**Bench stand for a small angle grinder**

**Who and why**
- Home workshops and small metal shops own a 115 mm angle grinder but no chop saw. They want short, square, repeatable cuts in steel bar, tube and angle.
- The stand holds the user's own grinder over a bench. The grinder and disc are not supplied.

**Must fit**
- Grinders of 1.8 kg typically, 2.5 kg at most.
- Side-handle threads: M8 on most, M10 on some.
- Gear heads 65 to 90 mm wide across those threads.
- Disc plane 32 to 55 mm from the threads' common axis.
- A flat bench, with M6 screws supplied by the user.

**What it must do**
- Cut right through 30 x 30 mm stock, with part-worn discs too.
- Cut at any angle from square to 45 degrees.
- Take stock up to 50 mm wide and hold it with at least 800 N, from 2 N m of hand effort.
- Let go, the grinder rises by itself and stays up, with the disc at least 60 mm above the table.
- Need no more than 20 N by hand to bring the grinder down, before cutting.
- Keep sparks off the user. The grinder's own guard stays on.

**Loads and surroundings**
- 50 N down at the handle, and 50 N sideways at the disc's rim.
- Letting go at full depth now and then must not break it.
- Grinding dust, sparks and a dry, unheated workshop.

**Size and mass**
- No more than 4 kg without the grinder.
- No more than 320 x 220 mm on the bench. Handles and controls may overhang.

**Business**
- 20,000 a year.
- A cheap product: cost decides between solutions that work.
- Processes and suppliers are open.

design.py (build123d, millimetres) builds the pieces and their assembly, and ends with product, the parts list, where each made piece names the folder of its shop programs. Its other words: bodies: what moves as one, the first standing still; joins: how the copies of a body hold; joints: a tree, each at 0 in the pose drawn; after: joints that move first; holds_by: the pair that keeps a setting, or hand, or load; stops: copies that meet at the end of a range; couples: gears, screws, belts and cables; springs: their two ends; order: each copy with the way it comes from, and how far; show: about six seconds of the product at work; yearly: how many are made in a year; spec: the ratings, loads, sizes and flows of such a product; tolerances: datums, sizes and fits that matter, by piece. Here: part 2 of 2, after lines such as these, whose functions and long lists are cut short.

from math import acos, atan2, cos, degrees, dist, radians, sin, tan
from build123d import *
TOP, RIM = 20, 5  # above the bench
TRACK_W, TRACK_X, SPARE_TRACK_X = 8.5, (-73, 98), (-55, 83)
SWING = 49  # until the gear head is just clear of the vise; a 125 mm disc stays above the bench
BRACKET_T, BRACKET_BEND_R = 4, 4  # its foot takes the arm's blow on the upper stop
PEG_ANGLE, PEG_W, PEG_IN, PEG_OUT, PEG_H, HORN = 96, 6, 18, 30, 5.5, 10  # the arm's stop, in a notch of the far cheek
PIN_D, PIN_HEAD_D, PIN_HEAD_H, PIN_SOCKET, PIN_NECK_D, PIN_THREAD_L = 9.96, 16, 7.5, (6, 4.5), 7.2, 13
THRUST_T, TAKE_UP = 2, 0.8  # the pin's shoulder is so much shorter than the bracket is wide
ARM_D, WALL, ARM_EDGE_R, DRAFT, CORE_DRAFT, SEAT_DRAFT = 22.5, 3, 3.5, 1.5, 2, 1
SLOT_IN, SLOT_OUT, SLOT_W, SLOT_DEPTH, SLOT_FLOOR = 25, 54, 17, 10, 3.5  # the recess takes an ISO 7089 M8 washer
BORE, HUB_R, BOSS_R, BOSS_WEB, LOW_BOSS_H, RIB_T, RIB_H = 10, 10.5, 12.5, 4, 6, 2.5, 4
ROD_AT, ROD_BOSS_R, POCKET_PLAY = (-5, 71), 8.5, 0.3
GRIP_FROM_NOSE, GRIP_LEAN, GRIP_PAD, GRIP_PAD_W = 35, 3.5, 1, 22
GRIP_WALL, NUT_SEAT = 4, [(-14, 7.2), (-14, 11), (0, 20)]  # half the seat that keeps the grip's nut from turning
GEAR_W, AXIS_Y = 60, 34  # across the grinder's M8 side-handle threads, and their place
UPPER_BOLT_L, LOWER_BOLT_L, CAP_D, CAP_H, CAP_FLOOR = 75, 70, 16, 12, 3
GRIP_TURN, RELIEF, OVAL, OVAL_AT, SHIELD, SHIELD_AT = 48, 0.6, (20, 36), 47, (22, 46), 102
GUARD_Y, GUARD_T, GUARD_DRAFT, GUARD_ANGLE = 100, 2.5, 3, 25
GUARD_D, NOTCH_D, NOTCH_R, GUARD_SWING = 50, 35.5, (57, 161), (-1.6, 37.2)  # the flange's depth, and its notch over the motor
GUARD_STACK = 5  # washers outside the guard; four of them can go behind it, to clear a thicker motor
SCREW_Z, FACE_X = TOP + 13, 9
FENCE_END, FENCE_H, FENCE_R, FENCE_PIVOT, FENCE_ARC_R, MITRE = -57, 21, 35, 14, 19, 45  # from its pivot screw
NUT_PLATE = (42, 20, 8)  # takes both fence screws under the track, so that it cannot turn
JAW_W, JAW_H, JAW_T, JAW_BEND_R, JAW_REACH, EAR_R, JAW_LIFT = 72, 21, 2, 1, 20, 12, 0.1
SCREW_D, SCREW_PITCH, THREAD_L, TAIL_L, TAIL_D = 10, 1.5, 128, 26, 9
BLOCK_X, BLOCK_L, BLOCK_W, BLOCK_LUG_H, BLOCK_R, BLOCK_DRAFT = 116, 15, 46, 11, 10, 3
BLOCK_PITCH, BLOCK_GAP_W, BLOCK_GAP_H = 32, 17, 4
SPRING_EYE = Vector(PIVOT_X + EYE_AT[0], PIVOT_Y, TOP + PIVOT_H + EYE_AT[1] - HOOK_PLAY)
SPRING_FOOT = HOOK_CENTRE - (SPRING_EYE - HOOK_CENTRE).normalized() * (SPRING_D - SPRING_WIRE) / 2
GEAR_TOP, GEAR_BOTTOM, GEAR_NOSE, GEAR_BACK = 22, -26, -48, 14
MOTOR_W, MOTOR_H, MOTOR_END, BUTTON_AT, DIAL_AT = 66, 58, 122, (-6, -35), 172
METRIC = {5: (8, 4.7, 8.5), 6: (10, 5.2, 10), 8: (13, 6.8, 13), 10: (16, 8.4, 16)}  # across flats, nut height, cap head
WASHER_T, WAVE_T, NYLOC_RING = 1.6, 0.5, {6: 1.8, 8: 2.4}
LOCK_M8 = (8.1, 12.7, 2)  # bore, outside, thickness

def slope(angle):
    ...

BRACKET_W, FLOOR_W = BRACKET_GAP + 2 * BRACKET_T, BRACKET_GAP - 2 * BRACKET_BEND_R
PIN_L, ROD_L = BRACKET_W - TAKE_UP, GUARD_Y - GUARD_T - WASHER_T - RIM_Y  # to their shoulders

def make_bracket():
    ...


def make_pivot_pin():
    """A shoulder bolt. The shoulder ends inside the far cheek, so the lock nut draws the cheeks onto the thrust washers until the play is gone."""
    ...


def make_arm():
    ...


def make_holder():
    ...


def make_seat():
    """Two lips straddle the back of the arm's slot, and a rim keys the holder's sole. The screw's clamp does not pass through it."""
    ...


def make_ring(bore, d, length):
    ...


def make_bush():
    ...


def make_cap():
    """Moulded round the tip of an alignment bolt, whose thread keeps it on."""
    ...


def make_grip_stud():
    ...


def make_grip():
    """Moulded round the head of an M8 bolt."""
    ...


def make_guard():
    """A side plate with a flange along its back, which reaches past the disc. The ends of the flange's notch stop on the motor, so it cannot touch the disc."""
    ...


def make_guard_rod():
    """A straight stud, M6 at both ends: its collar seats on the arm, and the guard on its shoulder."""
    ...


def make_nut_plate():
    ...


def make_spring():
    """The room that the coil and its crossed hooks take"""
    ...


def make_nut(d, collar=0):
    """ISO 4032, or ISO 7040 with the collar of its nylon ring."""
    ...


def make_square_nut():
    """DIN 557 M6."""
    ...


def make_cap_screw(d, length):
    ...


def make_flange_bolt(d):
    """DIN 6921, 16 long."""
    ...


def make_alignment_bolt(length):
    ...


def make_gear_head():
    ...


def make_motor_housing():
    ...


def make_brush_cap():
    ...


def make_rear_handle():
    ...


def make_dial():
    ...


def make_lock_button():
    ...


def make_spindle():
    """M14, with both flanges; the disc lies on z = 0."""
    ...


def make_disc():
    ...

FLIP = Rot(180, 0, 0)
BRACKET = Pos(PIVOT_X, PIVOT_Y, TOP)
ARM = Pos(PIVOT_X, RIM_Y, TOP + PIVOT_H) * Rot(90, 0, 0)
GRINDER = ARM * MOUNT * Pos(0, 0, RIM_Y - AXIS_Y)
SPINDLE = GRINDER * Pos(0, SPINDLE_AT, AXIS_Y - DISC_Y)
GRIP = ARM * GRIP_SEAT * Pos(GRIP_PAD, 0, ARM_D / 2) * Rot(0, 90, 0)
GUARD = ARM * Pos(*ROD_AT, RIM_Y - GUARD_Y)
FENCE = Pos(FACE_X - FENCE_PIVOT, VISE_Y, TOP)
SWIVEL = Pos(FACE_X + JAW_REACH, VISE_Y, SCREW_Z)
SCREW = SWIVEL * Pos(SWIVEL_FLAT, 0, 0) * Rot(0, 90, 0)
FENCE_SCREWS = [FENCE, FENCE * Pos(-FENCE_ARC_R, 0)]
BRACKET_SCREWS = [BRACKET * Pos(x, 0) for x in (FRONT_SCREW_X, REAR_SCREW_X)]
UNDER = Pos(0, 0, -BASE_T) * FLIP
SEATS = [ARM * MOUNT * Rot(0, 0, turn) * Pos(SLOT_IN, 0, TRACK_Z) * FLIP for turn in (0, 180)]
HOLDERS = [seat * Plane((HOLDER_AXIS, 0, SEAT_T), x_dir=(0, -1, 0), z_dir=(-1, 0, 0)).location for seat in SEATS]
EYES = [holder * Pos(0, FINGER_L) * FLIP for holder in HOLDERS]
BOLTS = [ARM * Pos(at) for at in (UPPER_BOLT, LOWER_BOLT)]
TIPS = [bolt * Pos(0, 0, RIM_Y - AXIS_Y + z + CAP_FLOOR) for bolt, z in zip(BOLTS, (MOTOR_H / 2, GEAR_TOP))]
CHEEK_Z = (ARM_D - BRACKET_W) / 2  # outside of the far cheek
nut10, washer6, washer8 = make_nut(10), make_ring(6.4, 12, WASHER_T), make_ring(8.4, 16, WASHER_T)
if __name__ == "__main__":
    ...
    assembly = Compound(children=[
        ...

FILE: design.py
        FENCE * Pos(-FENCE_ARC_R / 2, 0) * UNDER * make_nut_plate(),  # Nut plate-1
        BRACKET * make_bracket(),  # Bracket-1
        BRACKET_SCREWS[0] * Pos(0, 0, BRACKET_T) * washer6,  # Bracket washer-1
        BRACKET_SCREWS[0] * Pos(0, 0, BRACKET_T + WASHER_T) * make_cap_screw(6, 16),  # Bracket screw-1

        BRACKET_SCREWS[1] * Pos(0, 0, BRACKET_T) * make_flange_bolt(6),  # Bracket bolt-1
        *[at * UNDER * make_square_nut() for at in BRACKET_SCREWS],  # Bracket nut
        ARM * make_arm(),  # Arm-1
        *[ARM * Pos(0, 0, z) * make_ring(10.5, 20, THRUST_T) for z in (ARM_D, -THRUST_T)],  # Thrust washer
        ARM * Pos(0, 0, CHEEK_Z + BRACKET_W) * make_pivot_pin(),  # Pivot pin-1
        ARM * Pos(0, 0, CHEEK_Z) * FLIP * washer8,  # Washer-3
        ARM * Pos(0, 0, CHEEK_Z - WASHER_T) * FLIP * make_nut(8, NYLOC_RING[8]),  # Pivot nut-1
        Plane(SPRING_FOOT, x_dir=(SPRING_EYE - SPRING_FOOT).cross(Vector(0, -1, 0)), z_dir=SPRING_EYE - SPRING_FOOT).location * make_spring(),  # Spring-1
        *[at * make_seat() for at in SEATS],  # Holder seat
        *[at * make_holder() for at in HOLDERS],  # Holder
        *[at * Pos(0, 0, -SLOT_FLOOR) * FLIP * washer8 for at in SEATS],  # Washer
        *[at * Pos(0, 0, -SLOT_FLOOR - WASHER_T) * FLIP * make_ring(*LOCK_M8) for at in SEATS],  # Holder lock washer
        *[at * Pos(0, 0, -SLOT_FLOOR - WASHER_T - LOCK_M8[2]) * FLIP * make_cap_screw(8, 20) for at in SEATS],  # Holder screw
        *[at * FLIP * make_bush() for at in EYES],  # Reducing bush
        *[at * make_flange_bolt(8) for at in EYES],  # Grinder bolt
        *[at * Pos(0, 0, z) * nut10 for at in BOLTS for z in (ARM_D - BOSS_WEB - METRIC[10][1], ARM_D)],  # Alignment nut
        TIPS[0] * Pos(0, 0, UPPER_BOLT_L) * make_alignment_bolt(UPPER_BOLT_L),  # Upper alignment bolt-1
        TIPS[1] * Pos(0, 0, LOWER_BOLT_L) * make_alignment_bolt(LOWER_BOLT_L),  # Lower alignment bolt-1
        *[at * Pos(0, 0, CAP_H - CAP_FLOOR) * FLIP * make_cap() for at in TIPS],  # Bolt cap
        GRIP * Rot(0, 0, GRIP_TURN + 180) * make_grip(),  # Grip-1
        GRIP * Rot(0, 0, GRIP_TURN + 180) * make_grip_stud(),  # Grip stud-1
        GRIP * Pos(0, 0, -GRIP_PAD - GRIP_WALL - (ARM_D + METRIC[8][0]) / 2 * slope(CORE_DRAFT)) * FLIP * make_nut(8),  # Grip nut-1
        ARM * Pos(*ROD_AT) * FLIP * make_guard_rod(),  # Guard rod-1
        ARM * Pos(*ROD_AT, ARM_D - METRIC[6][1]) * Rot(0, 0, 30) * make_nut(6),  # Rod nut-1
        GUARD * Rot(0, 0, GUARD_ANGLE) * make_guard(),  # Spark guard-1
        *[GUARD * Pos(0, 0, z) * washer6 for z in (-WASHER_T, GUARD_T, *[-k * WASHER_T for k in range(2, GUARD_STACK + 1)])],  # Guard washer
        GUARD * Pos(0, 0, -GUARD_STACK * WASHER_T) * FLIP * make_ring(6.4, 12, WAVE_T),  # Wave washer-1
        GUARD * Pos(0, 0, -GUARD_STACK * WASHER_T - WAVE_T) * FLIP * make_nut(6, NYLOC_RING[6]),  # Guard nut-1
        GRINDER * make_gear_head(),  # Grinder gear head-1
        GRINDER * make_motor_housing(),  # Grinder motor housing-1
        GRINDER * make_rear_handle(),  # Grinder rear handle-1
        GRINDER * make_dial(),  # Grinder dial-1
        *[GRINDER * Pos(0, MOTOR_END) * Rot(0, turn, 0) * Pos(0, 0, MOTOR_W / 2 + 4) * make_brush_cap() for turn in (-90, 90)],  # Grinder brush cap
        GRINDER * Pos(*BUTTON_AT, GEAR_TOP + 2) * make_lock_button(),  # Grinder lock button-1
        SPINDLE * make_spindle(),  # Grinder spindle-1
        SPINDLE * make_disc(),  # Cutting disc-1
    ])


def made(name, material, finish, **more):
    return {name: {"folder": name.lower().replace(" ", "_"), "material": material, "finish": finish, **more}}


def thread(male, d, pitch, start, end):
    return {"male": male, "d": d, "pitch": pitch, "from": start, "to": end}


def grinder(name, material, finish, grams, **more):
    return {name: {"bought": "angle grinder 115 mm with cutting disc", "material": material, "finish": finish, "grams": grams, **more}}


def copies(name, *numbers):
    return [f"{name}-{k}" for k in numbers or (1, 2)]


def put(names, side, travel=30):
    return {"put": names, "from": side, "travel": travel}


def way(place, *direction):
    return (place * Pos(*direction)).position - place.position


YELLOW, BLACK = "#f2dc14 paint", "black plastic"
FRONT, FAR, ABOVE, BELOW = Vector(1, 0, 0), Vector(0, 1, 0), Vector(0, 0, 1), Vector(0, 0, -1)
GRINDER_BODY = ["Grinder gear head-1", "Grinder motor housing-1", "Grinder rear handle-1", "Grinder dial-1", *copies("Grinder brush cap"), "Grinder lock button-1"]
OPENING = BLOCK_X - BLOCK_L / 2 + (JAW_LIFT + JAW_H - JAW_T) * slope(BLOCK_DRAFT) - EAR_R - SWIVEL.position.X
CLOSING = BLOCK_X + BLOCK_L / 2 - BLOCK_GAP_H * slope(BLOCK_DRAFT) - THREAD_L - SCREW.position.X
FENCE_BACK = TRACK_X[0] - FENCE_SCREWS[1].position.X
TURN = 360 / SCREW_PITCH  # degrees a millimetre
# It stands on its feet; for cutting it is also screwed to the bench through the three sunk holes
product = {
    "name": "Angle grinder cut-off stand",
    "yearly": 20000,
    "pieces": {
        **made("Base", "cast iron", "black paint"),
        **made("Bracket", "structural steel S355", YELLOW),
        **made("Fence", "structural steel S355", YELLOW),
        **made("Jaw", "steel DC01", YELLOW),
        **made("Arm", "aluminium A380", YELLOW),
        **made("Holder", "aluminium A380", YELLOW),
        **made("Nut block", "aluminium A380", YELLOW, threads=[thread(False, SCREW_D, SCREW_PITCH, [-BLOCK_L / 2, 0, SCREW_Z - TOP], [BLOCK_L / 2, 0, SCREW_Z - TOP])]),
        **made("Vise screw", "cold-heading steel C10C", "zinc steel", threads=[thread(True, SCREW_D, SCREW_PITCH, [0, 0, 0], [0, 0, THREAD_L])]),
        **made("Pivot pin", "cold-heading steel C10C", "zinc steel"),
        **made("Swivel pin", "cold-heading steel C10C", "zinc steel"),
        **made("Nut plate", "mild steel S235", "zinc steel", threads=[thread(False, 8, 1.25, [x, 0, 0], [x, 0, NUT_PLATE[2]]) for x in (-FENCE_ARC_R / 2, FENCE_ARC_R / 2)]),
        **made("Guard rod", "cold-heading steel C10C", "zinc steel"),
        **made("Spring", "spring steel", "zinc steel"),
        **made("Knob", "PP", BLACK),
        **made("Grip", "PA6-GF30", BLACK),
        **made("Holder seat", "PA6-GF30", BLACK),
        **made("Reducing bush", "PA6", BLACK),
        **made("Bolt cap", "PA6", BLACK),
        **made("Spark guard", "PA6-GF30 V0", BLACK),
        **{name: {"bought": size, "finish": "white plastic" if "NYLON" in size else "zinc steel"} for name, size in {
            "Block screw": "ISO10642 M5x20", "Fence screw": "ISO4762 M8x16", "Bracket screw": "ISO4762 M6x16", "Holder screw": "ISO4762 M8x20",
            "Grip stud": "ISO4017 M8x20", "Upper alignment bolt": "ISO4026 M10x75", "Lower alignment bolt": "ISO4026 M10x70",
            "Alignment nut": "ISO4032 M10", "Grip nut": "ISO4032 M8", "Rod nut": "ISO4032 M6", "Pivot nut": "ISO7040 M8", "Guard nut": "ISO7040 M6",
            "Washer": "ISO7089 M8", "Bracket washer": "ISO7089 M6", "Guard washer": "ISO7089 M6", "Wave washer": "DIN137 M6", "Thrust washer": "NYLON M10", "Retaining clip": "DIN6799 5"}.items()},
        "Bracket nut": {"bought": "square nut M6, class 5, zinc plated, DIN 557", "material": "steel, class 5", "finish": "zinc steel", "grams": 3, "threads": [thread(False, 6, 1, [0, 0, 0], [0, 0, METRIC[6][1]])]},
        "Bracket bolt": {"bought": "hex flange bolt M6 x 16, class 8.8, zinc plated, DIN 6921", "material": "steel, class 8.8", "finish": "zinc steel", "grams": 8.2, "threads": [thread(True, 6, 1, [0, 0, -2], [0, 0, -16])]},
        "Grinder bolt": {"bought": "serrated hex flange bolt M8 x 16, class 8.8, zinc plated, DIN 6921", "material": "steel, class 8.8", "finish": "zinc steel", "grams": 16, "threads": [thread(True, 8, 1.25, [0, 0, -2.5], [0, 0, -16])]},
        "Holder lock washer": {"bought": "spring lock washer M8, DIN 7980, square section, 8.1 x 12.7 x 2", "material": "steel", "finish": "zinc steel", "grams": 1.2},
        **grinder("Grinder gear head", "aluminium", "aluminium", 480, threads=[thread(False, 8, 1.25, [s * GEAR_W / 2, 0, 0], [s * (GEAR_W / 2 - 13), 0, 0]) for s in (-1, 1)]),
        **grinder("Grinder motor housing", "PA6-GF30", "#e8402c plastic", 950),
        **grinder("Grinder rear handle", "PA6-GF30", "#26262a plastic", 220),
        **grinder("Grinder dial", "PA6", "#e8402c plastic", 3),
        **grinder("Grinder brush cap", "bakelite", BLACK, 2),
        **grinder("Grinder lock button", "PA6", "#d8201c plastic", 2),
        **grinder("Grinder spindle", "steel", "blackened steel", 110),

        **grinder("Cutting disc", "bonded abrasive", "#2e2a26 plastic", 30),
    },
    "bodies": {
        "frame": ["Base-1"],
        "arm": ["Arm-1", *copies("Holder seat"), *copies("Holder"), *copies("Washer", 4, 5), *copies("Holder lock washer"), *copies("Holder screw"), *copies("Reducing bush"), *copies("Grinder bolt"),
                *copies("Alignment nut", 1, 2, 3, 4), "Upper alignment bolt-1", "Lower alignment bolt-1", *copies("Bolt cap"), "Grip-1", "Grip stud-1", "Grip nut-1",
                "Guard rod-1", "Rod nut-1", *copies("Guard washer", 1, 2, 3, 4, 5, 6), "Wave washer-1", "Guard nut-1", *GRINDER_BODY],
        "guard": ["Spark guard-1"],
        "spindle": ["Grinder spindle-1", "Cutting disc-1"],
        "screw": ["Vise screw-1", "Knob-1", "Retaining clip-1"],
        "swivel": ["Swivel pin-1"],
        "jaw": ["Jaw-1"],
        "carriage": ["Nut plate-1", *copies("Fence screw"), *copies("Washer")],
        "fence": ["Fence-1"],
    },
    "joins": [
        ["Knob-1", "Vise screw-1", "overmould"], ["Grip-1", "Grip stud-1", "overmould"], ["Retaining clip-1", "Vise screw-1", "snap"],
        ["Bolt cap-1", "Upper alignment bolt-1", "overmould"], ["Bolt cap-2", "Lower alignment bolt-1", "overmould"],
    ],

    "joints": [
        {"name": "cut", "type": "hinge", "on": "frame", "moves": "arm", "at": ARM.position, "axis": [0, 1, 0], "range": [0, SWING], "holds_by": "hand"},  # let go, the spring lifts it to its upper stop
        {"name": "disc", "type": "hinge", "on": "arm", "moves": "spindle", "at": SPINDLE.position, "axis": [0, 1, 0]},
        {"name": "guard", "type": "hinge", "on": "arm", "moves": "guard", "at": GUARD.position, "axis": [0, 1, 0], "range": GUARD_SWING, "holds_by": ["Guard washer-1", "Spark guard-1"]},  # pressed by the wave washer
        {"name": "vise", "type": "slide", "on": "frame", "moves": "swivel", "at": SCREW.position, "axis": [1, 0, 0], "range": [CLOSING, OPENING], "after": {"fence": FENCE_BACK}},
        {"name": "knob", "type": "hinge", "on": "swivel", "moves": "screw", "at": SCREW.position, "axis": [1, 0, 0], "range": [CLOSING * TURN, OPENING * TURN], "after": {"fence": FENCE_BACK}},
        {"name": "jaw", "type": "hinge", "on": "swivel", "moves": "jaw", "at": SWIVEL.position, "axis": [0, 0, 1], "range": [-109, 109], "after": {"knob": 30 * TURN}},
        {"name": "fence", "type": "slide", "on": "frame", "moves": "carriage", "at": FENCE.position, "axis": [1, 0, 0], "range": [FENCE_BACK, OPENING], "after": {"knob": OPENING * TURN}, "holds_by": ["Nut plate-1", "Base-1"]},
        {"name": "mitre", "type": "hinge", "on": "carriage", "moves": "fence", "at": FENCE.position, "axis": [0, 0, 1], "range": [0, MITRE], "after": {"knob": OPENING * TURN}, "holds_by": ["Washer-2", "Fence-1"]},  # long stock leads forward, past the nut block
    ],
    "couples": [{"follows": "vise", "drive": "knob", "ratio": 1 / TURN, "between": ["Nut block-1", "Vise screw-1"]}],
    "stops": [
        {"joint": "cut", "at": 0, "between": ["Arm-1", "Bracket-1"]}, {"joint": "cut", "at": SWING, "between": ["Arm-1", "Bracket-1"]},
        {"joint": "vise", "at": CLOSING, "between": ["Knob-1", "Nut block-1"]}, {"joint": "vise", "at": OPENING, "between": ["Jaw-1", "Nut block-1"]},
        {"joint": "fence", "at": FENCE_BACK, "between": ["Fence screw-2", "Base-1"]}, {"joint": "fence", "at": OPENING, "between": ["Fence-1", "Jaw-1"]},
        *[{"joint": "guard", "at": at, "between": ["Spark guard-1", on]} for at, on in zip(GUARD_SWING, ("Grinder rear handle-1", "Grinder motor housing-1"))],
        *[{"joint": "mitre", "at": at, "between": ["Fence-1", "Fence screw-2"]} for at in (0, MITRE)],
    ],
    "springs": [{"copy": "Spring-1", "from": ["frame", SPRING_FOOT], "to": ["arm", SPRING_EYE]}],
    "order": [
        {"put": ["Base-1"]},
        put(["Nut block-1"], ABOVE), put(copies("Block screw"), ABOVE),
        {"group": "screw", "steps": [{"put": ["Vise screw-1"]}, put(["Knob-1"], FRONT)]}, put(["@screw"], FRONT, 120),
        {"group": "jaw", "steps": [{"put": ["Jaw-1"]}, put(["Swivel pin-1"], ABOVE)]}, {"put": ["@jaw"], "path": [-25 * FRONT, 30 * ABOVE]},
        put(["Retaining clip-1"], -FAR, 50),
        put(["Fence-1"], ABOVE), put(copies("Washer"), ABOVE), put(["Nut plate-1"], BELOW), put(copies("Fence screw"), ABOVE),
        put(["Bracket-1"], ABOVE), put(["Bracket washer-1"], ABOVE), put(copies("Bracket nut"), BELOW), put(["Bracket screw-1", "Bracket bolt-1"], ABOVE, 80),
        put(["Arm-1"], way(ARM * Rot(0, 0, PEG_ANGLE), 1, 0, 0), 50), put(copies("Thrust washer"), -FRONT),
        put(["Pivot pin-1"], -FAR, 60), put(["Washer-3"], FAR), put(["Pivot nut-1"], FAR), put(["Spring-1"], -FRONT),
        put(copies("Alignment nut", 1, 3), FAR),
        {"group": "upper bolt", "steps": [{"put": ["Upper alignment bolt-1"]}, put(["Bolt cap-1"], FAR)]}, put(["@upper bolt"], FAR, 60),
        {"group": "lower bolt", "steps": [{"put": ["Lower alignment bolt-1"]}, put(["Bolt cap-2"], FAR)]}, put(["@lower bolt"], FAR, 60),
        put(copies("Alignment nut", 2, 4), -FAR),
        put(copies("Holder seat"), FAR), put(copies("Holder"), FAR), put(copies("Washer", 4, 5), -FAR), put(copies("Holder lock washer"), -FAR), put(copies("Holder screw"), -FAR),
        put(["Grip nut-1"], FAR),
        {"group": "grip", "steps": [{"put": ["Grip stud-1"]}, put(["Grip-1"], way(GRIP, 0, 0, 1))]}, put(["@grip"], way(GRIP, 0, 0, 1)),
        put(["Rod nut-1"], -FAR), put(["Guard rod-1"], FAR),
        put([*GRINDER_BODY, "Grinder spindle-1", "Cutting disc-1"], FAR, 90),
        *[put([name], way(eye, 0, 0, 1), 20) for k, eye in enumerate(EYES, 1) for name in (f"Reducing bush-{k}", f"Grinder bolt-{k}")],
        put(["Guard washer-2"], FAR), put(["Spark guard-1"], FAR, 70), *[put([name], FAR) for name in copies("Guard washer", 1, 3, 4, 5, 6)], put(["Wave washer-1"], FAR), put(["Guard nut-1"], FAR),
    ],
    "show": [
        {"move": {"knob": 15 * TURN}, "seconds": 1.5},
        {"move": {"guard": GUARD_SWING[1]}, "seconds": 0.7},
        {"move": {"cut": SWING, "disc": 1800}, "seconds": 2},
        {"move": {"cut": 0, "disc": 3240}, "seconds": 1.3},
        {"move": {"knob": 0, "guard": 0}, "seconds": 1},
    ],
    "tolerances": {
        "Arm": {"datums": [[BORE / 2 + 2, 0, ARM_D], [BORE / 2, 0, ARM_D / 2]]},
        "Pivot pin": {"datums": [[PIN_HEAD_D / 2 - 1, 0, 0], [PIN_D / 2, 0, -PIN_L / 2]]},
    },
    "spec": {
        "work": [{"drive": "knob", "by": "hand", "out": "vise", "travel": 50, "newtons": 800}],
        "loads": [{"on": "Grip-1", "newtons": 50, "way": way(GRIP, 0, -1, 0)}, {"joint": "knob", "newton_metres": 2}],
        "size": [None, None, 400],  # with the grinder
        "grams": 5100,  # with a grinder of 1.8 kg
        "mates": [["Grinder bolt-1", "M8"]],
    },
}
